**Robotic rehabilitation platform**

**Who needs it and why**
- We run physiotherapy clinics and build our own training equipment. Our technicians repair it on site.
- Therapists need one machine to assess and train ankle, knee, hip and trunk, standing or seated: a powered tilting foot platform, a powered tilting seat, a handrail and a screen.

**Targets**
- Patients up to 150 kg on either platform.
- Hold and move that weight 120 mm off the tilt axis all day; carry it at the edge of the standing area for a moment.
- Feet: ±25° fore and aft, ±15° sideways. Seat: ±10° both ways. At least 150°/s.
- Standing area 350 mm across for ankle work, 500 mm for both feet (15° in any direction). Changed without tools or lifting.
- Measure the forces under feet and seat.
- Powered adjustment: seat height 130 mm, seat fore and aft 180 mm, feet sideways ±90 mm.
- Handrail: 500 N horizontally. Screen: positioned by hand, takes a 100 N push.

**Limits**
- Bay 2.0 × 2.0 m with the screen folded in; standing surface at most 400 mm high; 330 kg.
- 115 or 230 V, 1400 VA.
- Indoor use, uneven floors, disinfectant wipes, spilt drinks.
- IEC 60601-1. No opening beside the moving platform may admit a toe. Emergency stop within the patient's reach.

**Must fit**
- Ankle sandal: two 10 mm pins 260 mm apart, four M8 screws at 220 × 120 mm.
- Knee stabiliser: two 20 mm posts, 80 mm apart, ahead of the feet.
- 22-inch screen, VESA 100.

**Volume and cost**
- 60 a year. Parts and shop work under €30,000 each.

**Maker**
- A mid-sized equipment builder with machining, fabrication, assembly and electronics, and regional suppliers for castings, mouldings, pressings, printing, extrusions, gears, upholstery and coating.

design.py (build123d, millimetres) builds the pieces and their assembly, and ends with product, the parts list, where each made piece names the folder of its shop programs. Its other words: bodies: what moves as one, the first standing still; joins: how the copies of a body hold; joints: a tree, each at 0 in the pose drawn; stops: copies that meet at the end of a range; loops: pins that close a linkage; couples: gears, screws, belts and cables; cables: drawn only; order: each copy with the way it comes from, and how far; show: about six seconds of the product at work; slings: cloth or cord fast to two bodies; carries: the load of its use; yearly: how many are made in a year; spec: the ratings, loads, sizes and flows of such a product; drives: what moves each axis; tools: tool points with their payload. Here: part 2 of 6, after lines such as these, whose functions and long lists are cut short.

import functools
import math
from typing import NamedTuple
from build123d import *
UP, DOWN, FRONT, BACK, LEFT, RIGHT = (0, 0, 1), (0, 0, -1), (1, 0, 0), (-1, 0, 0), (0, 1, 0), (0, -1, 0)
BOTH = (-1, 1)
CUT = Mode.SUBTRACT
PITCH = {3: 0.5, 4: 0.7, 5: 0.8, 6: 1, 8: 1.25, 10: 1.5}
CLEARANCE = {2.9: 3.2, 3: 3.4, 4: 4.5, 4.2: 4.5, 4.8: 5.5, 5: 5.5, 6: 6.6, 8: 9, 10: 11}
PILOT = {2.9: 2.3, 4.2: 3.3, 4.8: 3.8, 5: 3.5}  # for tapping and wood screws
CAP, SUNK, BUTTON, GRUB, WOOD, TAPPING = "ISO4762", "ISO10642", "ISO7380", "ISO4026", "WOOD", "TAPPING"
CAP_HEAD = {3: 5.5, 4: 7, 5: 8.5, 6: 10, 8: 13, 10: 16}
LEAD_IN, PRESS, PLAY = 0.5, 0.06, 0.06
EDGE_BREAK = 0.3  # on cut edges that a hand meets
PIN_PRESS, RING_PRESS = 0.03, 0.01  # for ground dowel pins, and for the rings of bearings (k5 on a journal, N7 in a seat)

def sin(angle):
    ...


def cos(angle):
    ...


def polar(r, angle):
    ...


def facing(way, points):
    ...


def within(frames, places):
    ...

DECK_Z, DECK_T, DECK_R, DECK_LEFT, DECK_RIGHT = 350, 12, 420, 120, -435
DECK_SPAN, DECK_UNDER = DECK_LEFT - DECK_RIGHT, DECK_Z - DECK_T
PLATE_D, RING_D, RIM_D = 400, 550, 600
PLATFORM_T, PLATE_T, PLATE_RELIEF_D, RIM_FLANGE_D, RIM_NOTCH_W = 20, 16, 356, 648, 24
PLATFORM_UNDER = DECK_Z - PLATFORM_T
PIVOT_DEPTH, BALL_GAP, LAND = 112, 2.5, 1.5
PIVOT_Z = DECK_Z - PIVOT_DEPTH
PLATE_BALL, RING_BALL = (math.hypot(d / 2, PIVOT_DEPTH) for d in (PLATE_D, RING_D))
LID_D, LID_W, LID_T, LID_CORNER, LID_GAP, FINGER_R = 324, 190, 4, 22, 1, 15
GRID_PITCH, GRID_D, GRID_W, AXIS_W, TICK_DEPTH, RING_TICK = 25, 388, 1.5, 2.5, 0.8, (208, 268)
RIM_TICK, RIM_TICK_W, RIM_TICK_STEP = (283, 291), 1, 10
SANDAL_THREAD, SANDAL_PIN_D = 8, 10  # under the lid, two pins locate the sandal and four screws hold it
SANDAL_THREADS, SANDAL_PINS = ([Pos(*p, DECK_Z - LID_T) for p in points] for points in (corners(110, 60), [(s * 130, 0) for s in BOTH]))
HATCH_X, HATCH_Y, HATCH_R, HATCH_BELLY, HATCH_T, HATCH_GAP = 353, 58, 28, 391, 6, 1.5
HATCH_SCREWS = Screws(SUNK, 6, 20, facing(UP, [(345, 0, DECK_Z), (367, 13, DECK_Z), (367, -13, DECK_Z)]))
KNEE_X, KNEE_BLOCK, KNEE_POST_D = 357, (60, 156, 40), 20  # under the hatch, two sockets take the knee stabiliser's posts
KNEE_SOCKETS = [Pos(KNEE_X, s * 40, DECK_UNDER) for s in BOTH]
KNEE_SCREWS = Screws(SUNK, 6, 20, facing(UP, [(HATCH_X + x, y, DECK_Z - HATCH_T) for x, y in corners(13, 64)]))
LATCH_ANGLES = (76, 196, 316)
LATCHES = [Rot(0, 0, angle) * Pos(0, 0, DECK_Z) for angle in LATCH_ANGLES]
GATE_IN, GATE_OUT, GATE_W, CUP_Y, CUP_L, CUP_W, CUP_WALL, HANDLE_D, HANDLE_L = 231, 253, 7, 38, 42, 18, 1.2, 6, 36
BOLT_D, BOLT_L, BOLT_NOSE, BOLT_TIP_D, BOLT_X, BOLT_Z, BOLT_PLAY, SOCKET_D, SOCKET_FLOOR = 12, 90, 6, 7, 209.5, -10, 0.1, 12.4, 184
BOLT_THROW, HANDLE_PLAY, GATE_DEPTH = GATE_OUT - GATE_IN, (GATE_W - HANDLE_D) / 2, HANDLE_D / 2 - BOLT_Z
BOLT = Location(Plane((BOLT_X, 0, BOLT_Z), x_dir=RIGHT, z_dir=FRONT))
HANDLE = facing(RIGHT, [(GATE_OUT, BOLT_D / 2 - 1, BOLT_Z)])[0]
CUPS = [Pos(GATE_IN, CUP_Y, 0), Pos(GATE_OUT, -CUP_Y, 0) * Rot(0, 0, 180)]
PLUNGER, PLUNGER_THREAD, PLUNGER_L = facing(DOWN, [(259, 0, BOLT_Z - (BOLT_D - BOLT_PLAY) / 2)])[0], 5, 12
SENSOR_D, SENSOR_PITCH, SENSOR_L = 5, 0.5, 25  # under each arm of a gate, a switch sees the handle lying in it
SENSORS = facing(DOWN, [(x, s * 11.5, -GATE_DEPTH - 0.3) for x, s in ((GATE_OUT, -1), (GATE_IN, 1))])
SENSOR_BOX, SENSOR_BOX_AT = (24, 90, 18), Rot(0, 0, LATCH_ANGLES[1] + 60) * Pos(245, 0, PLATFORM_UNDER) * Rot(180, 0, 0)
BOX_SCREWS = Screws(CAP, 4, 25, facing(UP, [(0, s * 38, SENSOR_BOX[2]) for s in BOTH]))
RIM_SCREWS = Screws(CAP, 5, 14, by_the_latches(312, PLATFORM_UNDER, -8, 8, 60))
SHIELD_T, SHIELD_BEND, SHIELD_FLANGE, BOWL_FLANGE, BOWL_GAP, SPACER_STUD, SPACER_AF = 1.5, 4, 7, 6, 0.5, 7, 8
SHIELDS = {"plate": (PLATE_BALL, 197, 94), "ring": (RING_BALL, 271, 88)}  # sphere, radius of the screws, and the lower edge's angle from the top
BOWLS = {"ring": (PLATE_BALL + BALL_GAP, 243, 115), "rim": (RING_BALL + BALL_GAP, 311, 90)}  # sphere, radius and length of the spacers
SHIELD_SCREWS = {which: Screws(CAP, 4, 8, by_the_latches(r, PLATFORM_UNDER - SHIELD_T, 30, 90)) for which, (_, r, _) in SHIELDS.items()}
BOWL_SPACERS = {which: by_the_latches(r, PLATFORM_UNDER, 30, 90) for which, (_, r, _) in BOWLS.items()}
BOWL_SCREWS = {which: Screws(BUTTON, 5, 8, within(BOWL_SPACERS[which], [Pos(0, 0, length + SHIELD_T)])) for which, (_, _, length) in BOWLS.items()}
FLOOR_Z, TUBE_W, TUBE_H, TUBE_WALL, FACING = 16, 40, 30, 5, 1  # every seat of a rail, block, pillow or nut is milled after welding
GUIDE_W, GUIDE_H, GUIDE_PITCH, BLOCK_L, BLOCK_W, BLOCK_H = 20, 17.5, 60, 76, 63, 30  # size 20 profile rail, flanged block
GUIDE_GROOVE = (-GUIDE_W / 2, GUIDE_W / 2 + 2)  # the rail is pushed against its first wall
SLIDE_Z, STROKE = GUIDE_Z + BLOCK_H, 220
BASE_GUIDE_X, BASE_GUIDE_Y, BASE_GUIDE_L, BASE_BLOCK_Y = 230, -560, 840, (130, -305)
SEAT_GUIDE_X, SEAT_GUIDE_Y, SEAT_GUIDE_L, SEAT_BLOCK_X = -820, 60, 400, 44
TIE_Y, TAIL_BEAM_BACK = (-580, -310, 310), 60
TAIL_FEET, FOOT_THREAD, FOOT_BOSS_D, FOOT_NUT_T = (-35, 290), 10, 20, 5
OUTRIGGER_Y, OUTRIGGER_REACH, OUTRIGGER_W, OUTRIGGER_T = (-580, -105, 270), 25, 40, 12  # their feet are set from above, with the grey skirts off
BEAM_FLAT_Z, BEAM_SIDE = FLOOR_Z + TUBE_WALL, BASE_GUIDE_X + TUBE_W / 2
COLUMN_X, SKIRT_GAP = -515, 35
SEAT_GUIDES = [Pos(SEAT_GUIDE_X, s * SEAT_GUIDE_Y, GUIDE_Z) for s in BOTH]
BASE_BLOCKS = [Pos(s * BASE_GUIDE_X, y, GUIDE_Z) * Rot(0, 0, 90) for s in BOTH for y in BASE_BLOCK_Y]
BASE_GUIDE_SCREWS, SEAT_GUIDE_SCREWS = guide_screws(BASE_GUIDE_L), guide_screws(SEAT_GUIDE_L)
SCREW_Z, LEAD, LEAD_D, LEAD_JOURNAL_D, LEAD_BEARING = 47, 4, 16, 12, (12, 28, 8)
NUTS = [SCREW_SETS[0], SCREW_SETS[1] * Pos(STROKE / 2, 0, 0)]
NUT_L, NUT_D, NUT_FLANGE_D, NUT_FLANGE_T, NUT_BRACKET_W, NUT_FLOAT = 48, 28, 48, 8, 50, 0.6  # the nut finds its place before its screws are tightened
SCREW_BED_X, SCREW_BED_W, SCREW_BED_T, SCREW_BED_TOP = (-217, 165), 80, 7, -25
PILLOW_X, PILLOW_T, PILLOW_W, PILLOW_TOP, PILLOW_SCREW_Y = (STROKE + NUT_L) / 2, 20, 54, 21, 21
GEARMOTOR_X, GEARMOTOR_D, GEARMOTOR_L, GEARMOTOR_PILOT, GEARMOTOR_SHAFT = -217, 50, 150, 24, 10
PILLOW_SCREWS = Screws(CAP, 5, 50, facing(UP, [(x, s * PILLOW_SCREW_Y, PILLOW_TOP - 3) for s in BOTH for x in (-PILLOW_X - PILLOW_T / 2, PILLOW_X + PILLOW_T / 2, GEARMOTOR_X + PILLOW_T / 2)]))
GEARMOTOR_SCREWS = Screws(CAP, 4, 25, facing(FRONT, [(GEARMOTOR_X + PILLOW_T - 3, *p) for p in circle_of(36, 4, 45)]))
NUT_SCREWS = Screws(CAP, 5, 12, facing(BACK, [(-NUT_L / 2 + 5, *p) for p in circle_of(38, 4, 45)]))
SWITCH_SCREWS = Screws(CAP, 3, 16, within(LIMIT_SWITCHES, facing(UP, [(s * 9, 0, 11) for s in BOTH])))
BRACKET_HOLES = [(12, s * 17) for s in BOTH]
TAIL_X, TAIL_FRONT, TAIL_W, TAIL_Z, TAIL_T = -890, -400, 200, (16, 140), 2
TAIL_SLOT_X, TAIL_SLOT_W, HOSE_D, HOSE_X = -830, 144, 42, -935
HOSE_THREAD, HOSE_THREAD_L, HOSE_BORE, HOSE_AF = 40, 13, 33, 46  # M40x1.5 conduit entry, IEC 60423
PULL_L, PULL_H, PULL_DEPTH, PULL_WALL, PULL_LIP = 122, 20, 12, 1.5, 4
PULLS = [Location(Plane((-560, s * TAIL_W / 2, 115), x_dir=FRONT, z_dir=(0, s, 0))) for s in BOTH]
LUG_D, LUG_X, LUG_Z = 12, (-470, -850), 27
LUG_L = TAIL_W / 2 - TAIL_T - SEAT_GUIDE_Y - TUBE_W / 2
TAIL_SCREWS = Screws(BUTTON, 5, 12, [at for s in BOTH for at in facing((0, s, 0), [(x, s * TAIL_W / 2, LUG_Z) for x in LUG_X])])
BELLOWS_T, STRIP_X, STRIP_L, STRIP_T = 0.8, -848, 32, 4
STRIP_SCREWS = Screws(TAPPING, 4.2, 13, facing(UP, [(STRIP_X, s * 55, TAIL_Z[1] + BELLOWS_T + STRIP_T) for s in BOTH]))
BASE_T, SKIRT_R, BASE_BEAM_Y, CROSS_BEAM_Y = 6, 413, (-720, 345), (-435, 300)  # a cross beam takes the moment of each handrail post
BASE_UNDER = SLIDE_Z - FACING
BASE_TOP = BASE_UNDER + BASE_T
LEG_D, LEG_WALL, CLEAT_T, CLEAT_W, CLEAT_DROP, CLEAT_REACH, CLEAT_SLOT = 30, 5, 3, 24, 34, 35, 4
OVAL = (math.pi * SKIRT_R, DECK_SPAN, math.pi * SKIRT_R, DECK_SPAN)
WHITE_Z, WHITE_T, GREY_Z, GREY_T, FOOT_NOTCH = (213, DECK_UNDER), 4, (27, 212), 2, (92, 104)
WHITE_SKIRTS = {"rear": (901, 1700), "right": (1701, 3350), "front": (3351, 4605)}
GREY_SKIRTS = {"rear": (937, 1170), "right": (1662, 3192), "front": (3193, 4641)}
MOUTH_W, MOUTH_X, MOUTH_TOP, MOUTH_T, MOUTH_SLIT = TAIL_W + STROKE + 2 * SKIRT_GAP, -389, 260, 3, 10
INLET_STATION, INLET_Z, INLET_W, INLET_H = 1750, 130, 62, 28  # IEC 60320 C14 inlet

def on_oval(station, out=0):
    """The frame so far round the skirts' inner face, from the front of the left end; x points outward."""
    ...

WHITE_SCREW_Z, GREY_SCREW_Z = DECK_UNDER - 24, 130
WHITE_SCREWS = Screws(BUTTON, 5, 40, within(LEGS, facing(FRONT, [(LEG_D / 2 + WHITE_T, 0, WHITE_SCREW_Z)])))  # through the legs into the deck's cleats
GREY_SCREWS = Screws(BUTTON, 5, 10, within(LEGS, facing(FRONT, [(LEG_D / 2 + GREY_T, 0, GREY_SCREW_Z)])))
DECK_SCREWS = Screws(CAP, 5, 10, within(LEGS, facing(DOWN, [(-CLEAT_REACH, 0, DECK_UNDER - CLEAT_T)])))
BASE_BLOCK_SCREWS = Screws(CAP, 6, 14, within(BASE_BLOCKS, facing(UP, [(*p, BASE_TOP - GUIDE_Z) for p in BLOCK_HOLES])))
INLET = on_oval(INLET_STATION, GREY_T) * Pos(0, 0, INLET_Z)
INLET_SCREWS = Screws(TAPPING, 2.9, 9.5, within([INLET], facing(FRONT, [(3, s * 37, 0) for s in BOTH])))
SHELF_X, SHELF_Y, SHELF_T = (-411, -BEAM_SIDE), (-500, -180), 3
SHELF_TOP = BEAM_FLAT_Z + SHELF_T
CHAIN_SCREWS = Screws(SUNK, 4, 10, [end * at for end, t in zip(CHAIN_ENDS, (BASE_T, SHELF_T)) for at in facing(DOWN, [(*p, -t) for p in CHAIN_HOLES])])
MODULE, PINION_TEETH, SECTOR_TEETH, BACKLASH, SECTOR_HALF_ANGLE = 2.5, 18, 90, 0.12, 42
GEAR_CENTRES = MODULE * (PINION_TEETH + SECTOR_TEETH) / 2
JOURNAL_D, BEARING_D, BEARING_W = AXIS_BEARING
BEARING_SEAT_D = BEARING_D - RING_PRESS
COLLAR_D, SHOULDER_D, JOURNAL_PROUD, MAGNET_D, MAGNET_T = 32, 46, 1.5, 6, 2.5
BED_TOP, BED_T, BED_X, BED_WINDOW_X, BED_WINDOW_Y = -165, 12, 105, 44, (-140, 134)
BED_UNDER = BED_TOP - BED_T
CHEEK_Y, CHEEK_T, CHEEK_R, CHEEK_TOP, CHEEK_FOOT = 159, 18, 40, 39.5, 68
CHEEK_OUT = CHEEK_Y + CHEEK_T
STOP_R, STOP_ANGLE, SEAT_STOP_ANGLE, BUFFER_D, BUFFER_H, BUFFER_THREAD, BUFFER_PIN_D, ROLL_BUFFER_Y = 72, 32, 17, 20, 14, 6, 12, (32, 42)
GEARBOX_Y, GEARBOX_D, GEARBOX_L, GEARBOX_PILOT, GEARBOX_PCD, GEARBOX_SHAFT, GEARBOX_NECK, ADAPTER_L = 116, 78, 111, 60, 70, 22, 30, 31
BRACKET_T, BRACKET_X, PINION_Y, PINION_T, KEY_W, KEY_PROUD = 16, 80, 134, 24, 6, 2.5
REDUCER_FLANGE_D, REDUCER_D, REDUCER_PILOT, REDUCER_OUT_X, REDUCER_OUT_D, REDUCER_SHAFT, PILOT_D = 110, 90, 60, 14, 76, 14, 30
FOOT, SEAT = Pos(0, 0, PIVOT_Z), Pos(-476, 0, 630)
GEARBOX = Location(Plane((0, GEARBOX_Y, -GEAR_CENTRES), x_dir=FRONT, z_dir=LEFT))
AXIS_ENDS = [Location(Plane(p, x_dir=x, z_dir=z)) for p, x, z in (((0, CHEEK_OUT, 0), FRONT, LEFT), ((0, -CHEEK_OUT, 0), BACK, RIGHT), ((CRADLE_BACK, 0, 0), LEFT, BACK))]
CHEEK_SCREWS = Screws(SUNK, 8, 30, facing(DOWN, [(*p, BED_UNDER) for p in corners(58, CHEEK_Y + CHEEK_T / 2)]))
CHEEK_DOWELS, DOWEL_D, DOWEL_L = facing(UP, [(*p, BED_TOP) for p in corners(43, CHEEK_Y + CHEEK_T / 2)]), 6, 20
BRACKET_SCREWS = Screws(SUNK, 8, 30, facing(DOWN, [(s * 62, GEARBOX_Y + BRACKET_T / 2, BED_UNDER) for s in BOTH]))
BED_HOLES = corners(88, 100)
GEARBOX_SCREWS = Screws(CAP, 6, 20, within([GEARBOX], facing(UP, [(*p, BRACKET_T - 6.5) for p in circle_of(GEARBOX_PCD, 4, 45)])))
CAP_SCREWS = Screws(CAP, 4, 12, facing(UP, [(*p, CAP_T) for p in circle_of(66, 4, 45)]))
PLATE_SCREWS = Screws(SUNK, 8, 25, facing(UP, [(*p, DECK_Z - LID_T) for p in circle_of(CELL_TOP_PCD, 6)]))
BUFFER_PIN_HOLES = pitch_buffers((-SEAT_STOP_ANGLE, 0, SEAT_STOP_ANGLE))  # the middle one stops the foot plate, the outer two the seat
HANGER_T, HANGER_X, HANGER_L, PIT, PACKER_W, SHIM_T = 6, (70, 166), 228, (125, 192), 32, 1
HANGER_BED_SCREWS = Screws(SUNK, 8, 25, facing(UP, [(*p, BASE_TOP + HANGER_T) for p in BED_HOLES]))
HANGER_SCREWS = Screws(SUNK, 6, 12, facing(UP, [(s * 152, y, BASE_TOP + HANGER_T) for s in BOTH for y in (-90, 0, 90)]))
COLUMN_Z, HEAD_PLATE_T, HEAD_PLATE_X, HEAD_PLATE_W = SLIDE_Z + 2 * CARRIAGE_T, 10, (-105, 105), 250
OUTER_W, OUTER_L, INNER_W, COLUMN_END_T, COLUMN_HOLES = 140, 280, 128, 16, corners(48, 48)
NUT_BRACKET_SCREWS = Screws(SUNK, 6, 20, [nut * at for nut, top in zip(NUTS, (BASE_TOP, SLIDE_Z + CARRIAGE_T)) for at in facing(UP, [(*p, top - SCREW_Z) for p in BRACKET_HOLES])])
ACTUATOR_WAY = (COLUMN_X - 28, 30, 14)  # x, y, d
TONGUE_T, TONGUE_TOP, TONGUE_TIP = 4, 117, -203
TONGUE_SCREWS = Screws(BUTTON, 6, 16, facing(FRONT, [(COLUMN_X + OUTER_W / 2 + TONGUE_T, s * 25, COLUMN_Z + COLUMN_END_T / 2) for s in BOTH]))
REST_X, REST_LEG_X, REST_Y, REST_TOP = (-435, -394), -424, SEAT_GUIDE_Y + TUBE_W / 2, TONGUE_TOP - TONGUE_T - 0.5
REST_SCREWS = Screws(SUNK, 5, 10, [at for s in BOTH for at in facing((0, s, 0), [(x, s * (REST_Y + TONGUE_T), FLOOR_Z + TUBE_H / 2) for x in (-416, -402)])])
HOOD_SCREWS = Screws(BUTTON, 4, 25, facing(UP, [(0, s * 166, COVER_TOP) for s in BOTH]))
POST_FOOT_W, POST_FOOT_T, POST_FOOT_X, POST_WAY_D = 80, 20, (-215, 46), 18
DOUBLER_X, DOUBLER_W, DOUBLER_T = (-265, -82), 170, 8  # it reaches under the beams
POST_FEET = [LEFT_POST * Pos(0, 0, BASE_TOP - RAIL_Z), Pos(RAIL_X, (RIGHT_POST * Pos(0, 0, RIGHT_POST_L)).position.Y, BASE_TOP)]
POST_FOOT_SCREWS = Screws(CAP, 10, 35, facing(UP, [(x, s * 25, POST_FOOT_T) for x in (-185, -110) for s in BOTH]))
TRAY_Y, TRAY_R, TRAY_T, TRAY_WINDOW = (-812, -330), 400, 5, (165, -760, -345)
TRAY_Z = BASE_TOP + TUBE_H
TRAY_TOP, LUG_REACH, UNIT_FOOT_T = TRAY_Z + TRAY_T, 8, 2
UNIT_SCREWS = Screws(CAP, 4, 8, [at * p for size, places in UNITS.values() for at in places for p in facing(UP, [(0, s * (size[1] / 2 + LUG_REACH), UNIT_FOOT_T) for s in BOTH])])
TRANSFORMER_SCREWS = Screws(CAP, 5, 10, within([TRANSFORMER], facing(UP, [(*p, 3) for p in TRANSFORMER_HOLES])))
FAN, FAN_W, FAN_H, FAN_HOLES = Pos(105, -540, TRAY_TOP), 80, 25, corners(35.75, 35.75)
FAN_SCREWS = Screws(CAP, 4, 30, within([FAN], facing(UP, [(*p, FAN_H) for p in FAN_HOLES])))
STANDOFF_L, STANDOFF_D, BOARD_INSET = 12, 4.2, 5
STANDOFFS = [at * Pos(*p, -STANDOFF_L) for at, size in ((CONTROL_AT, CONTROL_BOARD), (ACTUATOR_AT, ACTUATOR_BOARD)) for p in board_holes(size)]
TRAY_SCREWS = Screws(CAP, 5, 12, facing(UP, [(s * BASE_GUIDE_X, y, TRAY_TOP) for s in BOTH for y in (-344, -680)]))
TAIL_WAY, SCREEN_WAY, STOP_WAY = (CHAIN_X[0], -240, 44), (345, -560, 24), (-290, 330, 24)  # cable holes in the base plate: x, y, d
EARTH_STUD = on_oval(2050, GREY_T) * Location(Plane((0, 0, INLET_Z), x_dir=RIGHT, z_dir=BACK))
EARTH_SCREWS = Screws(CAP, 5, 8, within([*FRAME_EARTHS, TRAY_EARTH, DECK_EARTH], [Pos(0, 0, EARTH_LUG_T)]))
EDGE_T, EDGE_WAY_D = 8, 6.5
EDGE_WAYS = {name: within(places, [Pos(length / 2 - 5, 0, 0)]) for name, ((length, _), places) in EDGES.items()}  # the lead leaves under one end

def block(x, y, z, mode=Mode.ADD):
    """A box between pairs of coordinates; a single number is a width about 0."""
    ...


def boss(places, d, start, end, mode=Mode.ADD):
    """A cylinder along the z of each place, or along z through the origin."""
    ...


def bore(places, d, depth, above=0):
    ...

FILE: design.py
def countersink(places, d):
    with Locations(*places):
        Cone(0, d / 2, d / 2, align=(Align.CENTER, Align.CENTER, Align.MAX), mode=CUT)


def seat(places, d, depth):
    """A fitting bore with its lead-in."""
    bore(places, d, depth)
    countersink(places, d + 2 * LEAD_IN) if d / 2 < depth else lead_in(places, d)


def lead_in(places, d):
    with Locations(*places):
        Cone(d / 2 - LEAD_IN, d / 2 + LEAD_IN, 2 * LEAD_IN, align=(Align.CENTER, Align.CENTER, Align.MAX), mode=CUT)


def sunk_head(pattern):
    return pattern.d * (2.24 if pattern.standard == SUNK else 1.9)


def clearance(pattern, grip, frames=None, counterbore=0):
    """The holes that a pattern of screws passes through."""
    places = within(frames or [Location()], pattern.places)
    bore(places, CLEARANCE[pattern.d], grip + 1, 0 if pattern.standard in (SUNK, WOOD) else 1)
    if pattern.standard in (SUNK, WOOD):
        countersink(places, sunk_head(pattern))
    if counterbore:
        bore(places, CAP_HEAD[pattern.d] + 1, 0, counterbore + 1)


def tapped_holes(places, d, depth, above=0):
    """A blind thread, and the tap drill's run-out under it."""
    bore(places, d, depth, above)
    bore(places, round(d - PITCH[d], 1), depth + 2 * PITCH[d])


def thread(pattern, through=None, frames=None):
    """The tapped holes for a pattern of screws: blind, or through to that depth under the head."""
    places = within(frames or [Location()], pattern.places)
    bore(places, pattern.d, through + 1) if through else tapped_holes(places, pattern.d, pattern.length + math.ceil(1.5 * PITCH[pattern.d] * 2) / 2)


def pilot(pattern, frame=Location(), beyond=5):
    bore(within([frame.inverse()], pattern.places), PILOT[pattern.d], pattern.length + beyond)


def break_edges(body, axis=Axis.Z):
    """Breaks the cut edges round a piece's first and last face along an axis. A piece that isn't "deburred" is as laser or saw leave it."""
    levels = body.faces().filter_by(axis).group_by(axis)
    chamfer([edge for face in (*levels[0], *levels[-1]) for edge in face.outer_wire().edges()], EDGE_BREAK)


def side(y):
    """The plane across y, with sketch coordinates x and z; it extrudes toward -y."""
    return Plane.XZ.offset(-y)


def tube_section(w, h, r, wall=0):
    with BuildSketch() as section:
        RectangleRounded(w, h, r)
        if wall and r > wall:
            RectangleRounded(w - 2 * wall, h - 2 * wall, r - wall, mode=CUT)
        elif wall:
            Rectangle(w - 2 * wall, h - 2 * wall, mode=CUT)
    return section.sketch


def rounded(points, r):
    """A polygon with rounded corners."""
    with BuildSketch() as outline:
        with BuildLine():
            FilletPolyline(*points, radius=r, close=True)
        make_face()
    return outline.sketch


def lobe(a, ra, b, rb):
    """Two circles and the tangents between them."""
    way = math.degrees(math.atan2(b[1] - a[1], b[0] - a[0]))
    spread = math.degrees(math.acos((ra - rb) / math.dist(a, b)))
    rim = lambda centre, r, angle: Vector(centre) + Vector(polar(r, way + angle))
    with BuildSketch() as outline:
        with BuildLine():
            ThreePointArc(rim(a, ra, spread), rim(a, ra, 180), rim(a, ra, -spread))
            Line(rim(a, ra, -spread), rim(b, rb, -spread))
            ThreePointArc(rim(b, rb, -spread), rim(b, rb, 0), rim(b, rb, spread))
            Line(rim(b, rb, spread), rim(a, ra, spread))
        make_face()
    return outline.sketch


def octagon(w, corner):
    a, b = w / 2, w / 2 - corner
    return [(a, -b), (a, b), (b, a), (-b, a), (-a, b), (-a, -b), (-b, -a), (b, -a)]


def round_ended(w, length):
    with BuildSketch() as outline:
        Circle(w / 2)
        Rectangle(length, w, align=(Align.MIN, Align.CENTER))
    return outline.sketch


def arc_slot(r, middle, half_angle, width):
    with BuildSketch() as outline:
        SlotArc(Edge.make_three_point_arc(*(polar(r, middle + k * half_angle) for k in (-1, 0, 1))), width)
    return outline.sketch


def strip(points, t, r):
    """The edge view of a bent strip: its centre line's corners, its thickness and inner radius."""
    with BuildSketch() as outline:
        with BuildLine() as centre:
            FilletPolyline(*points, radius=r + t / 2)
        trace(centre.line, t)
    return outline.sketch


def oval(r):
    return lobe((0, DECK_LEFT), r, (0, DECK_RIGHT), r)


def prism(sketch, plane, depth, mode=Mode.ADD):
    extrude(plane * sketch, depth, dir=plane.z_dir, mode=mode)


def level(z):
    return Plane.XY.offset(z)


def gear_outline(teeth, first_tooth):
    """20 degree involute teeth, with one tooth centred on that angle."""
    pitch_r = MODULE * teeth / 2
    base_r, tip_r, root_r = pitch_r * cos(20), pitch_r + MODULE, pitch_r - 1.25 * MODULE
    involute = lambda r: math.tan(a := math.acos(base_r / r)) - a
    half = lambda r: math.degrees((math.pi * MODULE / 2 - BACKLASH) / (2 * pitch_r) + involute(pitch_r) - involute(max(r, base_r)))
    low = max(base_r, root_r)
    radii = [low + (tip_r - low) * k / 5 for k in range(6)]
    with BuildSketch() as outline:
        with BuildLine():
            for k in range(teeth):
                at, step = first_tooth + 360 * k / teeth, 360 / teeth
                for s in BOTH:
                    Spline([polar(r, at + s * half(r)) for r in radii])
                    if low > root_r:
                        Line(polar(root_r, at + s * half(low)), polar(low, at + s * half(low)))
                ThreePointArc([polar(tip_r, at + s * half(tip_r)) for s in (-1, 0, 1)])
                ThreePointArc([polar(root_r, a) for a in (at + half(low), at + step / 2, at + step - half(low))])
        make_face()
    return outline.sketch


def piece(make):
    """A piece is built once, however many copies it has."""
    return functools.cache(make)


# ================================================================ floor frame
def frame_tube(start, end, top=0):
    prism(tube_section(TUBE_W, TUBE_H, TUBE_WALL, TUBE_WALL), Plane.YZ.offset(start).shift_origin((start, 0, top - TUBE_H / 2)), end - start)


def guide_beam(start, end, screws):
    """The origin is on the floor of the rail's groove."""
    frame_tube(start, end, FACING)
    block((start, end), GUIDE_GROOVE, (0, FACING), CUT)
    thread(screws, through=9 + TUBE_WALL)


@piece
def make_foot_boss():
    """It stands against the beam's top wall, and is welded into the bottom one."""
    with BuildPart() as body:
        boss(None, FOOT_BOSS_D, 0, TUBE_H - TUBE_WALL)
        bore(None, FOOT_THREAD, 0, TUBE_H)
    return body.part


@piece
def make_floor_beam(deburred=True):
    with BuildPart() as beam:
        guide_beam(TIE_Y[0] - TUBE_W / 2 - BASE_GUIDE_Y, TIE_Y[-1] + TUBE_W / 2 - BASE_GUIDE_Y, BASE_GUIDE_SCREWS)
        if deburred:
            break_edges(beam, Axis.X)
    return beam.part


@piece
def make_tail_beam(deburred=True):
    with BuildPart() as beam:
        guide_beam(-TAIL_BEAM_BACK, -BEAM_SIDE - SEAT_GUIDE_X, SEAT_GUIDE_SCREWS)
        bore(facing(DOWN, [(x, 0, FACING - TUBE_H) for x in TAIL_FEET]), FOOT_BOSS_D + 0.25, TUBE_WALL + 1)
        thread(REST_SCREWS, through=TONGUE_T + TUBE_WALL, frames=[guide.inverse() for guide in SEAT_GUIDES])
        if deburred:
            break_edges(beam, Axis.X)
    return beam.part


@piece
def make_outrigger():
    with BuildPart() as lug:
        prism(Pos(OUTRIGGER_REACH, 0) * Rot(0, 0, 180) * round_ended(OUTRIGGER_W, OUTRIGGER_REACH), level(0), OUTRIGGER_T)
        bore([Pos(OUTRIGGER_REACH, 0, OUTRIGGER_T)], FOOT_THREAD, OUTRIGGER_T)
    return lug.part


@piece
def make_chain_shelf(deburred=True):
    """The energy chain's fixed end stands on it, and its loop stays off the floor."""
    with BuildPart() as shelf:
        block(SHELF_X, SHELF_Y, (BEAM_FLAT_Z, SHELF_TOP))
        fillet(shelf.edges().filter_by(Axis.Z).group_by(Axis.X)[0], 8)
        clearance(CHAIN_SCREWS._replace(places=CHAIN_SCREWS.places[2:]), SHELF_T)
        if deburred:
            break_edges(shelf)
    return shelf.part


@piece
def make_floor_tie():
    with BuildPart() as tie:
        frame_tube(-BASE_GUIDE_X + TUBE_W / 2, BASE_GUIDE_X - TUBE_W / 2)
    return tie.part


@piece
def make_screw_bed():
    with BuildPart() as bed:
        block(SCREW_BED_X, SCREW_BED_W, (SCREW_BED_TOP - SCREW_BED_T, SCREW_BED_TOP))
        thread(PILLOW_SCREWS, through=PILLOW_SCREWS.length)
        thread(SWITCH_SCREWS, through=SWITCH_SCREWS.length + 1)
    return bed.part


@piece
def make_tail_lug():
    with BuildPart() as lug:
        boss(None, LUG_D, -LUG_L, 0)
        bore(None, TAIL_SCREWS.d, LUG_L)
    return lug.part


def pillow(start):
    block((start, start + PILLOW_T), PILLOW_W, (SCREW_BED_TOP, PILLOW_TOP))
    clearance(PILLOW_SCREWS, PILLOW_SCREWS.length, counterbore=3)


@piece
def make_screw_pillow():
    with BuildPart() as body:
        pillow(PILLOW_X)
        mouth = facing(BACK, [(PILLOW_X, 0, 0)])
        seat(mouth, LEAD_BEARING[1] - RING_PRESS, LEAD_BEARING[2])
        bore(mouth, 22, PILLOW_T)
    return body.part


@piece
def make_gearmotor_bracket():
    with BuildPart() as body:
        pillow(GEARMOTOR_X)
        seat(facing(BACK, [(GEARMOTOR_X, 0, 0)]), GEARMOTOR_PILOT + PLAY, PILLOW_T)
        clearance(GEARMOTOR_SCREWS, PILLOW_T, counterbore=3)
    return body.part


@piece
def make_nut_bracket():
    face, top = -NUT_L / 2 + NUT_FLANGE_T, SLIDE_Z - SCREW_Z
    with BuildPart() as bracket:
        block((face, NUT_L / 2), NUT_BRACKET_W, (-22, top))
        seat(facing(BACK, [(face, 0, 0)]), NUT_D + NUT_FLOAT, NUT_L)
        thread(NUT_SCREWS)
        tapped_holes(facing(UP, [(*p, top) for p in BRACKET_HOLES]), NUT_BRACKET_SCREWS.d, 17)
    return bracket.part


# ================================================================ tail
def tail_outline(r):
    with BuildSketch() as outline:
        with BuildLine():
            Polyline((TAIL_X, r), (TAIL_FRONT, r), (TAIL_FRONT, -r), (TAIL_X, -r))
            ThreePointArc((TAIL_X, -r), (TAIL_X - r, 0), (TAIL_X, r))
        make_face()
    return outline.sketch


def pull_outline(more):
    return tube_section(PULL_L + 2 * more, PULL_H + 2 * more, 6 + more)


@piece
def make_tail_skirt(deburred=True):
    with BuildPart() as skirt:
        prism(tail_outline(TAIL_W / 2), level(TAIL_Z[0]), TAIL_Z[1] - TAIL_T - TAIL_Z[0])
        prism(tail_outline(TAIL_W / 2 - TAIL_T), level(0), TAIL_Z[1], CUT)
        clearance(TAIL_SCREWS, TAIL_T)
        bore(EDGE_WAYS["Tail edge"], EDGE_WAY_D, TAIL_T + 1)
        for pull in PULLS:
            prism(pull_outline(0.2), Plane(pull), -TAIL_T, CUT)
        if deburred:
            break_edges(skirt)
    return skirt.part


@piece
def make_tail_lid(deburred=True):
    with BuildPart() as lid:
        prism(tail_outline(TAIL_W / 2), level(TAIL_Z[1]), -TAIL_T)
        block((TAIL_SLOT_X, TAIL_FRONT), TAIL_SLOT_W, TAIL_Z, CUT)
        bore([Pos(HOSE_X, 0, TAIL_Z[1])], HOSE_THREAD + 0.5, TAIL_T)
        pilot(STRIP_SCREWS)
        if deburred:
            break_edges(lid)
    return lid.part


@piece
def make_bellows_strip():
    with BuildPart() as bar:
        with BuildSketch(level(TAIL_Z[1] + BELLOWS_T)), Locations((STRIP_X, 0)):
            RectangleRounded(STRIP_L, TAIL_W, 10)
        extrude(amount=STRIP_T)
        clearance(STRIP_SCREWS, STRIP_T)
    return bar.part


TONGUE_X, TONGUE_Z = COLUMN_X + OUTER_W / 2 + TONGUE_T / 2, TONGUE_TOP - TONGUE_T / 2
TONGUE_LINE = [(TONGUE_X, COLUMN_Z), (TONGUE_X, TONGUE_Z), (TONGUE_TIP, TONGUE_Z)]
REST_LINE = [(s * (REST_Y + TONGUE_T / 2), z) for s, z in ((-1, BEAM_FLAT_Z), (-1, REST_TOP - TONGUE_T / 2), (1, REST_TOP - TONGUE_T / 2), (1, BEAM_FLAT_Z))]


@piece
def make_slot_tongue():
    """The tread in the tail's slot: its leg stands on the column's foot, and its tip stays over the rest"""
    with BuildPart() as tongue:
        prism(strip(TONGUE_LINE, TONGUE_T, TONGUE_T), side(OUTER_W / 2), OUTER_W)
        clearance(TONGUE_SCREWS, TONGUE_T)
    return tongue.part


@piece
def make_tongue_rest():
    """A bridge across the tail's mouth; its legs are cut back for the carriage"""
    with BuildPart() as rest:
        prism(strip(REST_LINE, TONGUE_T, TONGUE_T), Plane.YZ.offset(REST_X[0]), REST_X[1] - REST_X[0])
        block((REST_X[0], REST_LEG_X), TAIL_W, (0, COLUMN_Z + 4), CUT)
        clearance(REST_SCREWS, TONGUE_T)
    return rest.part


# ================================================================ base frame
@piece
def make_base_plate():
    with BuildPart() as plate:
        with BuildSketch(level(BASE_UNDER)):
            add(oval(SKIRT_R - 1))
            RectangleRounded(2 * PIT[0], 2 * PIT[1], 20, mode=CUT)
            with Locations((0, (TRAY_WINDOW[1] + TRAY_WINDOW[2]) / 2)):
                RectangleRounded(2 * TRAY_WINDOW[0], TRAY_WINDOW[2] - TRAY_WINDOW[1], 12, mode=CUT)
            with Locations((TAIL_FRONT + 8 - 50, 0)):  # room for the tail's mouth
                RectangleRounded(100, MOUTH_W, 10, mode=CUT)
            with Locations((80, 400)):
                RectangleRounded(200, 130, 40, mode=CUT)
            for x, y, d in (TAIL_WAY, SCREEN_WAY, STOP_WAY):
                with Locations((x, y)):
                    Circle(d / 2, mode=CUT)
        extrude(amount=BASE_T)
        for place, size in (*((at, (BLOCK_L + 8, BLOCK_W + 7)) for at in BASE_BLOCKS), (NUTS[0] * Pos(4, 0, 0), (NUT_L + 6, NUT_BRACKET_W + 14))):
            prism(tube_section(*size, 8), Plane(place).offset(SLIDE_Z - place.position.Z), -FACING, CUT)
        clearance(BASE_BLOCK_SCREWS, BASE_T)
        for pattern in (NUT_BRACKET_SCREWS, CHAIN_SCREWS):
            clearance(pattern._replace(places=pattern.places[:2]), BASE_T)
        for pattern in (HANGER_SCREWS, EARTH_SCREWS, UNIT_SCREWS._replace(places=UNIT_SCREWS.places[-6:])):
            thread(pattern, through=pattern.length + 2)
        thread(POST_FOOT_SCREWS, through=POST_FOOT_SCREWS.length, frames=POST_FEET)
    return plate.part


@piece
def make_mouth_plate():
    """It keeps hands out of the base where the tail enters; the slot's tongue passes through it."""
    with BuildPart() as plate:
        block(MOUTH_W, (BASE_TOP, MOUTH_TOP), (0, MOUTH_T))
        prism(Pos(0, TONGUE_Z) * tube_section(OUTER_W + STROKE + MOUTH_SLIT, MOUTH_SLIT, 3), level(0), MOUTH_T, CUT)
    return plate.part


@piece
def make_post_doubler():
    """Welded under the base plate at a post's foot, and tapped together with it."""
    with BuildPart() as plate:
        prism(Pos(sum(DOUBLER_X) / 2, 0) * tube_section(DOUBLER_X[1] - DOUBLER_X[0], DOUBLER_W, 20), level(-BASE_T), -DOUBLER_T)
        thread(POST_FOOT_SCREWS, through=POST_FOOT_T + BASE_T + DOUBLER_T)
        bore(within([POST_FEET[1].inverse()], UNIT_SCREWS.places), 11, UNIT_FOOT_T + BASE_T + DOUBLER_T)  # room under the supplies' screws
    return plate.part


@piece
def make_base_beam():
    with BuildPart() as beam:
        frame_tube(*BASE_BEAM_Y)
        bore([Pos(at.position.Y, 0, 0) for at in TRAY_SCREWS.places[:2]], TRAY_SCREWS.d, TUBE_WALL + 1)
    return beam.part


@piece
def make_leg():
    with BuildPart() as leg:
        with BuildSketch():
            Circle(LEG_D / 2)
            Circle(LEG_D / 2 - LEG_WALL, mode=CUT)
        extrude(amount=DECK_UNDER - BASE_TOP)
        bore(facing(FRONT, [(LEG_D / 2, 0, GREY_SCREW_Z - BASE_TOP)]), GREY_SCREWS.d, 2 * LEG_WALL)
        bore(facing(FRONT, [(LEG_D / 2, 0, WHITE_SCREW_Z - BASE_TOP)]), CLEARANCE[WHITE_SCREWS.d], LEG_D + 1)
    return leg.part


CLEAT_X = -(LEG_D + CLEAT_T) / 2
CLEAT_LINE = [(CLEAT_X, -CLEAT_DROP), (CLEAT_X, -CLEAT_T / 2), (-CLEAT_REACH - CLEAT_W / 2, -CLEAT_T / 2)]


@piece
def make_deck_cleat():
    """It is screwed under the deck on the bench, and to its leg from outside."""
    with BuildPart() as cleat:
        prism(strip(CLEAT_LINE, CLEAT_T, CLEAT_T), side(CLEAT_W / 2), CLEAT_W)
        r = CLEARANCE[DECK_SCREWS.d] / 2
        prism(lobe(*(v for s in BOTH for v in ((s * CLEAT_SLOT / 2 - CLEAT_REACH, 0), r))), level(0), -CLEAT_T, CUT)
        bore(facing(FRONT, [(-LEG_D / 2, 0, WHITE_SCREW_Z - DECK_UNDER)]), WHITE_SCREWS.d, CLEAT_T)
    return cleat.part


@piece
def make_hanger():
    with BuildPart() as hanger:
        prism(Pos(sum(HANGER_X) / 2, 0) * tube_section(HANGER_X[1] - HANGER_X[0], HANGER_L, 6), level(BASE_TOP), HANGER_T)
        clearance(HANGER_BED_SCREWS, HANGER_T)
        clearance(HANGER_SCREWS, HANGER_T)
    return hanger.part


@piece
def make_packing(under, top):
    """A packer or a shim between a hanger and the drive's bed."""
    with BuildPart() as packing:
        prism(Pos(BED_HOLES[-1][0], 0) * tube_section(PACKER_W, HANGER_L, 6), level(under), top - under)
        bore(HANGER_BED_SCREWS.places, CLEARANCE[HANGER_BED_SCREWS.d], HANGER_BED_SCREWS.length)
    return packing.part


@piece
def make_tray():
    with BuildPart() as tray:
        with BuildSketch(level(TRAY_Z)):
            with Locations((0, sum(TRAY_Y) / 2)):
                RectangleRounded(2 * BEAM_SIDE, TRAY_Y[1] - TRAY_Y[0], 10)
            add(oval(TRAY_R), mode=Mode.INTERSECT)
        extrude(amount=TRAY_T)
        clearance(TRAY_SCREWS, TRAY_T)
        for pattern in (UNIT_SCREWS, TRANSFORMER_SCREWS, FAN_SCREWS, EARTH_SCREWS):
            thread(pattern, through=pattern.length)
        bore(STANDOFFS, STANDOFF_D, 1, TRAY_T + 1)
        bore([FAN], FAN_W - 4, TRAY_T)
    return tray.part


# ================================================================ skirts and deck
def skirt_runs(start, end):
    """The stations at which a skirt changes between straight and round, with its ends."""
    breaks = [sum((OVAL * 2)[:k]) for k in range(1, 8)]
    stations = [start, *(s for s in breaks if start < s < end), end]
    return list(zip(stations, stations[1:]))


def is_round(a, b):
    return (a + b) / 2 % (OVAL[0] + OVAL[1]) < OVAL[0]


def skirt_band(start, end, inner, outer):
    spot = lambda s, out: on_oval(s, out).position
    with BuildSketch() as band:
        with BuildLine():
            for out in (inner, outer):
                for a, b in skirt_runs(start, end):
                    ThreePointArc(spot(a, out), spot((a + b) / 2, out), spot(b, out)) if is_round(a, b) else Line(spot(a, out), spot(b, out))
            for s in (start, end):
                Line(spot(s, inner), spot(s, outer))
        make_face()
    return band.sketch


@piece
def make_white_skirt(which):
    with BuildPart() as skirt:
        prism(skirt_band(*WHITE_SKIRTS[which], 0, WHITE_T), level(WHITE_Z[0]), WHITE_Z[1] - WHITE_Z[0])
        clearance(WHITE_SCREWS, WHITE_T)
        bore(EDGE_WAYS["Skirt edge"], EDGE_WAY_D, WHITE_T + 1)
    return skirt.part


@piece
def make_grey_skirt(which, deburred=True):
    start, end = GREY_SKIRTS[which]
    with BuildPart() as skirt:
        prism(skirt_band(start, end, 0, GREY_T), level(GREY_Z[0]), GREY_Z[1] - GREY_Z[0])
        clearance(GREY_SCREWS, GREY_T)
        if which != "rear":  # a post's foot passes under its end
            prism(skirt_band(end - FOOT_NOTCH[0], end + 1, -1, GREY_T + 1), level(0), FOOT_NOTCH[1], CUT)
        if which == "right":
            with Locations(INLET):
                Box(4 * GREY_T, INLET_W + 0.6, INLET_H + 0.6, mode=CUT)
            pilot(INLET_SCREWS)
            bore([EARTH_STUD], EARTH_SCREWS.d, 1, GREY_T + 1)
        if deburred:  # all round the inner and the outer face
            sides = [face for face in skirt.faces() if 2 * face.area / face.outer_wire().length > 2 * GREY_T]
            edges = [edge for face in sides for edge in face.outer_wire().edges()]
            chamfer([edge for edge in edges if sum(edge.is_same(other) for other in edges) == 1], EDGE_BREAK)
    return skirt.part


def hatch_outline(gap):
    r = HATCH_R + gap
    with BuildSketch() as outline:
        with BuildLine():
            flank = (HATCH_BELLY - HATCH_X - HATCH_R)
            lean = 2 * math.degrees(math.atan(flank / HATCH_Y))
            outer = [(HATCH_X + r * cos(lean), s * (HATCH_Y + r * sin(lean))) for s in BOTH]
            ThreePointArc(outer[0], (HATCH_BELLY + gap, 0), outer[1])
            for s, end in zip(BOTH, outer):
                ThreePointArc(end, (HATCH_X, s * (HATCH_Y + r)), (HATCH_X - r, s * HATCH_Y))
            Line((HATCH_X - r, -HATCH_Y), (HATCH_X - r, HATCH_Y))
        make_face()
    return outline.sketch


@piece
def make_deck(deburred=True):
    with BuildPart() as deck:
        with BuildSketch(level(DECK_UNDER)):
            add(oval(DECK_R))
            Circle(RIM_D / 2 + 1, mode=CUT)
        extrude(amount=DECK_T)
        if deburred:
            chamfer(deck.edges().filter_by(Plane.XY), EDGE_BREAK)
        prism(hatch_outline(HATCH_GAP), level(DECK_Z), -HATCH_T, CUT)
        clearance(HATCH_SCREWS._replace(standard=CAP), DECK_T)
        clearance(KNEE_SCREWS, DECK_T)
        bore(KNEE_SOCKETS, KNEE_POST_D + 1, 0, DECK_T)
        thread(DECK_SCREWS)
        thread(RIM_SCREWS)
        thread(EARTH_SCREWS)
    return deck.part


@piece
def make_hatch():
    """It covers the place where the knee stabiliser is fixed."""
    with BuildPart() as hatch:
        prism(hatch_outline(0), level(DECK_Z), -HATCH_T)
        clearance(HATCH_SCREWS, HATCH_T)
    return hatch.part


@piece
def make_knee_block():
    w, length, h = KNEE_BLOCK
    with BuildPart() as body:
        block((KNEE_X - w / 2, KNEE_X + w / 2), length, (DECK_UNDER - h, DECK_UNDER))
        seat(KNEE_SOCKETS, KNEE_POST_D, h)
        thread(KNEE_SCREWS)
        thread(HATCH_SCREWS)
    return body.part


# ================================================================ platform
# Without "shaped", plate, ring and rim are as the end mill leaves them: with upright edges, and without the bolts' holes
def ball(r, mode):
    with Locations((0, 0, PIVOT_Z)):
        Sphere(r, mode=mode)


def outer_land(r):
    """The diameter of the land that blunts the lower edge of an outer sphere."""
    return 2 * math.sqrt(r ** 2 - (PIVOT_DEPTH - PLATFORM_T + LAND) ** 2)


def inner_land(r):
    """The same at the upper edge of the sphere that faces it."""
    return 2 * math.sqrt((r + BALL_GAP) ** 2 - (PIVOT_DEPTH - LAND) ** 2)


def bolt_ways(r):
    """The bolts' holes are drilled squarely into the upright edges, before the spheres are turned."""
    return within(LATCHES, facing(FRONT, [(r, 0, BOLT_Z)]))


def ticks(lines, width):
    with BuildSketch() as marks:
        for a, b in lines:
            SlotCenterPoint(((a[0] + b[0]) / 2, (a[1] + b[1]) / 2), b, width)
    return marks.sketch


def grid_lines(steps):
    halves = [(k * GRID_PITCH, round(math.sqrt((GRID_D / 2) ** 2 - (k * GRID_PITCH) ** 2))) for k in steps]
    return [((v, -h), (v, h)) for v, h in halves] + [((-h, v), (h, v)) for v, h in halves]


def spokes(radii, step):
    return [(polar(radii[0], a), polar(radii[1], a)) for a in range(0, 360, step)]


GRID = {GRID_W: grid_lines([k for k in range(-7, 8) if k]), AXIS_W: grid_lines([0])}
RING_LINES, RIM_LINES = spokes(RING_TICK, 90), spokes(RIM_TICK, RIM_TICK_STEP)


def engrave_grid():
    for width, lines in GRID.items():
        prism(ticks(lines, width), level(DECK_Z), -TICK_DEPTH, CUT)


def rim_flange(more=0):
    """It is notched where the bolts' sockets are drilled"""
    with BuildSketch() as flange:
        Circle(RIM_FLANGE_D / 2 + more)
        for angle in LATCH_ANGLES:
            add(Rot(0, 0, angle) * Pos(RIM_D / 2 + more + 30, 0) * tube_section(60, RIM_NOTCH_W - 2 * more, 9 - more), mode=CUT)
    return flange.sketch


@piece
def make_rim(shaped=True):
    with BuildPart() as rim:
        boss(None, RIM_D, PLATFORM_UNDER, DECK_Z)
        prism(rim_flange(), level(PLATFORM_UNDER), PLATFORM_T - DECK_T)
        bore(None, inner_land(RING_BALL), 0, DECK_Z)
        clearance(RIM_SCREWS, PLATFORM_T - DECK_T)
        bore(BOWL_SPACERS["rim"], BOWL_SCREWS["rim"].d, PLATFORM_T - DECK_T)
        if shaped:
            chamfer(rim.faces().sort_by(Axis.Z)[-1].edges(), EDGE_BREAK)
            ball(RING_BALL + BALL_GAP, CUT)
            bore(bolt_ways(RIM_D / 2), SOCKET_D, (RIM_D - RING_D) / 2, RIM_NOTCH_W)
            prism(ticks(RIM_LINES, RIM_TICK_W), level(DECK_Z), -TICK_DEPTH / 2, CUT)
    return rim.part


def gate_outline():
    arm = CUP_Y - CUP_L / 2 + GATE_W
    with BuildSketch() as gate:
        for a, b in (((GATE_IN, arm), (GATE_IN, 0)), ((GATE_IN, 0), (GATE_OUT, 0)), ((GATE_OUT, 0), (GATE_OUT, -arm))):
            add(lobe(a, GATE_W / 2, b, GATE_W / 2))
    return gate.sketch


def cup_outline(gap):
    return lobe((0, (CUP_W - CUP_L) / 2), CUP_W / 2 + gap, (0, (CUP_L - CUP_W) / 2), CUP_W / 2 + gap)

@piece
def make_ring(shaped=True):
    with BuildPart() as ring:
        boss(None, outer_land(RING_BALL), PLATFORM_UNDER, DECK_Z)
        bore(None, inner_land(PLATE_BALL), 0, DECK_Z)
        for latch in LATCHES:
            prism(gate_outline(), Plane(latch), -GATE_DEPTH, CUT)
            for cup in CUPS:
                prism(cup_outline(0.1), Plane(latch * cup), -PLATFORM_T, CUT)
        thread(SHIELD_SCREWS["ring"])
        thread(BOX_SCREWS, frames=[SENSOR_BOX_AT])
        tapped_holes(BOWL_SPACERS["ring"], BOWL_SCREWS["ring"].d, SPACER_STUD + 1.5)
        if shaped:
            chamfer(ring.faces().sort_by(Axis.Z)[-1].inner_wires().sort_by(SortBy.LENGTH)[-1].edges(), EDGE_BREAK)
            ball(RING_BALL, Mode.INTERSECT)
            ball(PLATE_BALL + BALL_GAP, CUT)
            bore(bolt_ways(RIM_D / 2), BOLT_D, (RIM_D - PLATE_D) / 2)
            bore(within(LATCHES, [PLUNGER]), PLUNGER_THREAD, BOLT_D / 2, PLATFORM_T)
            bore(within(LATCHES, SENSORS), SENSOR_D, 1, PLATFORM_T)
            prism(ticks(RING_LINES, AXIS_W), level(DECK_Z), -TICK_DEPTH, CUT)
    return ring.part


@piece
def make_latch_cup():
    """A finger goes into it to lift the handle, whose tip lies in its notch."""
    with BuildPart() as cup:
        prism(cup_outline(0), level(0), -PLATFORM_T)
        prism(cup_outline(-CUP_WALL), level(0), CUP_WALL - PLATFORM_T, CUT)
        block(GATE_W + 0.4, (-CUP_L, 0), (-GATE_DEPTH - 0.3, 0), CUT)
    return cup.part


@piece
def make_latch_bolt():
    """Shot outward it holds the ring in the rim, inward in the foot plate; half way, a nose is in each, and the noses centre the ring"""
    r, tip = (BOLT_D - BOLT_PLAY) / 2, BOLT_TIP_D / 2
    with BuildPart() as bolt:
        with BuildSketch(Plane.XZ):
            Polygon((0, 0), (tip, 0), (r, BOLT_NOSE), (r, BOLT_L - BOLT_NOSE), (tip, BOLT_L), (0, BOLT_L), align=None)
        revolve(axis=Axis.Z)
        bore([BOLT.inverse() * HANDLE], HANDLE_D - PIN_PRESS, BOLT_D, BOLT_D)
    return bolt.part


def shield_line(which, out):
    """Radius and height over the pivot of a shield's inside, or of a face so far out from it: flange, bend and sphere, each arc by three points."""
    sphere, screws, end = SHIELDS[which]
    high, bend, r = PIVOT_DEPTH - PLATFORM_T - SHIELD_T - SHIELD_BEND, SHIELD_BEND + out, sphere - SHIELD_T + out
    centre = Vector(math.sqrt((r - bend) ** 2 - high ** 2), high)
    start = math.degrees(math.atan2(centre.Y, centre.X))
    return [[Vector(screws - SHIELD_FLANGE, high + bend), centre + Vector(0, bend)], [centre + Vector(polar(bend, a)) for a in (90, (90 + start) / 2, start)],
            [Vector(polar(r, a)) for a in (start, (start + 90 - end) / 2, 90 - end)]]


def bowl_line(which, out):
    """The same for a bowl: the shoulder that is left when its top is parted out, sphere, a straight wall if it goes below the pivot, bend and flange."""
    sphere, spacers, length = BOWLS[which]
    low, bend, r = PIVOT_DEPTH - PLATFORM_T - length + SHIELD_BEND, SHIELD_BEND + SHIELD_T - out, sphere + out
    top = PIVOT_DEPTH - PLATFORM_T - BOWL_GAP - SHIELD_T
    start, end = (math.degrees(math.asin(v)) for v in ((top + out) / r, max(low, 0) / (r + bend)))
    centre = Vector((r + bend) * cos(end), low)
    return [*([[Vector(math.sqrt(sphere ** 2 - top ** 2), top + out), Vector(polar(r, start))]] if out else []),
            [Vector(polar(r, a)) for a in (start, (start + end) / 2, end)], *([[Vector(r, 0), Vector(r, low)]] if low < 0 else []),
            [centre + Vector(polar(bend, a)) for a in (180 + end, 225 + end / 2, 270)], [centre - Vector(0, bend), Vector(spacers + BOWL_FLANGE, low - bend)]]


def spinning(line, which, screws):
    faces = [line(which, out) for out in (0, SHIELD_T)]
    with BuildPart() as shell:
        with BuildSketch(Plane.XZ.shift_origin((0, 0, PIVOT_Z))):
            with BuildLine():
                for run in (*faces[0], *faces[1], *([face[k][k] for face in faces] for k in (0, -1))):
                    Line(*run) if len(run) == 2 else ThreePointArc(*run)
            make_face()
        revolve(axis=Axis.Z)
        clearance(screws, SHIELD_T)
    return shell.part


@piece
def make_shield(which):
    return spinning(shield_line, which, SHIELD_SCREWS[which])


@piece
def make_bowl(which):
    """It also sheds what is spilt clear of the drives and the electrics"""
    return spinning(bowl_line, which, BOWL_SCREWS[which])


def lid_outline(gap):
    with BuildSketch() as outline:
        Circle(LID_D / 2 + gap)
        Rectangle(2 * LID_D, LID_W + 2 * gap, mode=Mode.INTERSECT)
        fillet([v for v in outline.vertices() if abs(v.Y) > 1], LID_CORNER + gap)
    return outline.sketch


@piece
def make_foot_plate(shaped=True):
    with BuildPart() as plate:
        boss(None, outer_land(PLATE_BALL), PLATFORM_UNDER, DECK_Z)
        bore(None, PLATE_RELIEF_D, 0, DECK_Z - PLATE_T)
        if shaped:
            ball(PLATE_BALL, Mode.INTERSECT)
            bore(bolt_ways(SOCKET_FLOOR), SOCKET_D, 0, BOLT_L)
            engrave_grid()
        prism(lid_outline(LID_GAP), level(DECK_Z), -LID_T, CUT)
        clearance(PLATE_SCREWS, PLATE_T)
        seat(facing(DOWN, [(0, 0, DECK_Z - PLATE_T)]), PILOT_D + PLAY, PLATE_T)
        thread(SHIELD_SCREWS["plate"])
        bore(SANDAL_THREADS, SANDAL_THREAD, PLATE_T)
        seat(SANDAL_PINS, SANDAL_PIN_D, PLATE_T)
    return plate.part


@piece
def make_plate_lid():
    """It is lifted out by its two notches when the sandal goes on."""
    with BuildPart() as lid:
        with BuildSketch(level(DECK_Z)):
            add(lid_outline(0))
            with Locations(*[(s * LID_D / 2, 0) for s in BOTH]):
                Circle(FINGER_R, mode=CUT)
        extrude(amount=-LID_T)
        engrave_grid()
    return lid.part


# ================================================================ tilt drive
@piece
def make_bed_plate():
    with BuildPart() as bed:
        with BuildSketch(level(BED_UNDER)):
            RectangleRounded(2 * BED_X, 2 * CHEEK_OUT + 6, 14)
            with Locations((0, sum(BED_WINDOW_Y) / 2)):
                RectangleRounded(2 * BED_WINDOW_X, BED_WINDOW_Y[1] - BED_WINDOW_Y[0], 2, mode=CUT)
        extrude(amount=BED_T)
        clearance(CHEEK_SCREWS, BED_T)
        clearance(BRACKET_SCREWS, BED_T)
        bore(CHEEK_DOWELS, DOWEL_D - PIN_PRESS, BED_T)
        bore(facing(UP, [(*p, BED_TOP) for p in BED_HOLES]), HANGER_BED_SCREWS.d, BED_T)
        bore([Pos(ACTUATOR_WAY[0] - SEAT.position.X, ACTUATOR_WAY[1], BED_TOP)], ACTUATOR_WAY[2], BED_T)
    return bed.part


def bearing_seat(end):
    seat([end], BEARING_SEAT_D, BEARING_W)
    bore([end], SHOULDER_D, CHEEK_T + 1)
    thread(CAP_SCREWS, frames=[end])


@piece
def make_cheek():
    shoulder = (CHEEK_FOOT, BED_TOP + 16)
    lean = math.degrees(math.atan2(shoulder[1], shoulder[0]) + math.acos(CHEEK_R / math.hypot(*shoulder)))
    with BuildPart() as cheek:
        with BuildSketch(side(CHEEK_OUT)):
            with BuildLine():
                Polyline(polar(CHEEK_R, 180 - lean), (-shoulder[0], shoulder[1]), (-CHEEK_FOOT, BED_TOP), (CHEEK_FOOT, BED_TOP), shoulder, polar(CHEEK_R, lean))
                ThreePointArc(polar(CHEEK_R, lean), (0, CHEEK_R), polar(CHEEK_R, 180 - lean))
            make_face()
            with Locations((0, -123)):
                RectangleRounded(64, 62, 14, mode=CUT)
            with Locations((0, CHEEK_TOP + 5)):
                Rectangle(CHEEK_R, 10, mode=CUT)
        extrude(amount=CHEEK_T)
        bearing_seat(AXIS_ENDS[0])
        bore(BUFFER_PIN_HOLES, BUFFER_PIN_D - PIN_PRESS, CHEEK_T)
        thread(CHEEK_SCREWS)
        thread(HOOD_SCREWS)
        bore(CHEEK_DOWELS, DOWEL_D + PLAY, 0, DOWEL_L / 2 + 2)
    return cheek.part


@piece
def make_gearbox_bracket():
    top, tongue = -GEAR_CENTRES + 42, BED_WINDOW_X - 0.1
    with BuildPart() as bracket:
        with BuildSketch(side(GEARBOX_Y + BRACKET_T)):
            Polygon((-tongue, BED_UNDER + 1), (tongue, BED_UNDER + 1), (tongue, BED_TOP), (BRACKET_X, BED_TOP), (BRACKET_X, BED_TOP + 30), (30, top),
                    (-30, top), (-BRACKET_X, BED_TOP + 30), (-BRACKET_X, BED_TOP), (-tongue, BED_TOP), align=None)
            with Locations(*[(s * tongue, BED_TOP) for s in BOTH]):  # corner reliefs
                Circle(4.5, mode=CUT)
        extrude(amount=BRACKET_T)
        seat([GEARBOX * Rot(180, 0, 0)], GEARBOX_PILOT + PLAY, 4)
        bore([GEARBOX], 40, 0, BRACKET_T)
        clearance(GEARBOX_SCREWS, BRACKET_T, counterbore=6.5)
        thread(BRACKET_SCREWS)
    return bracket.part
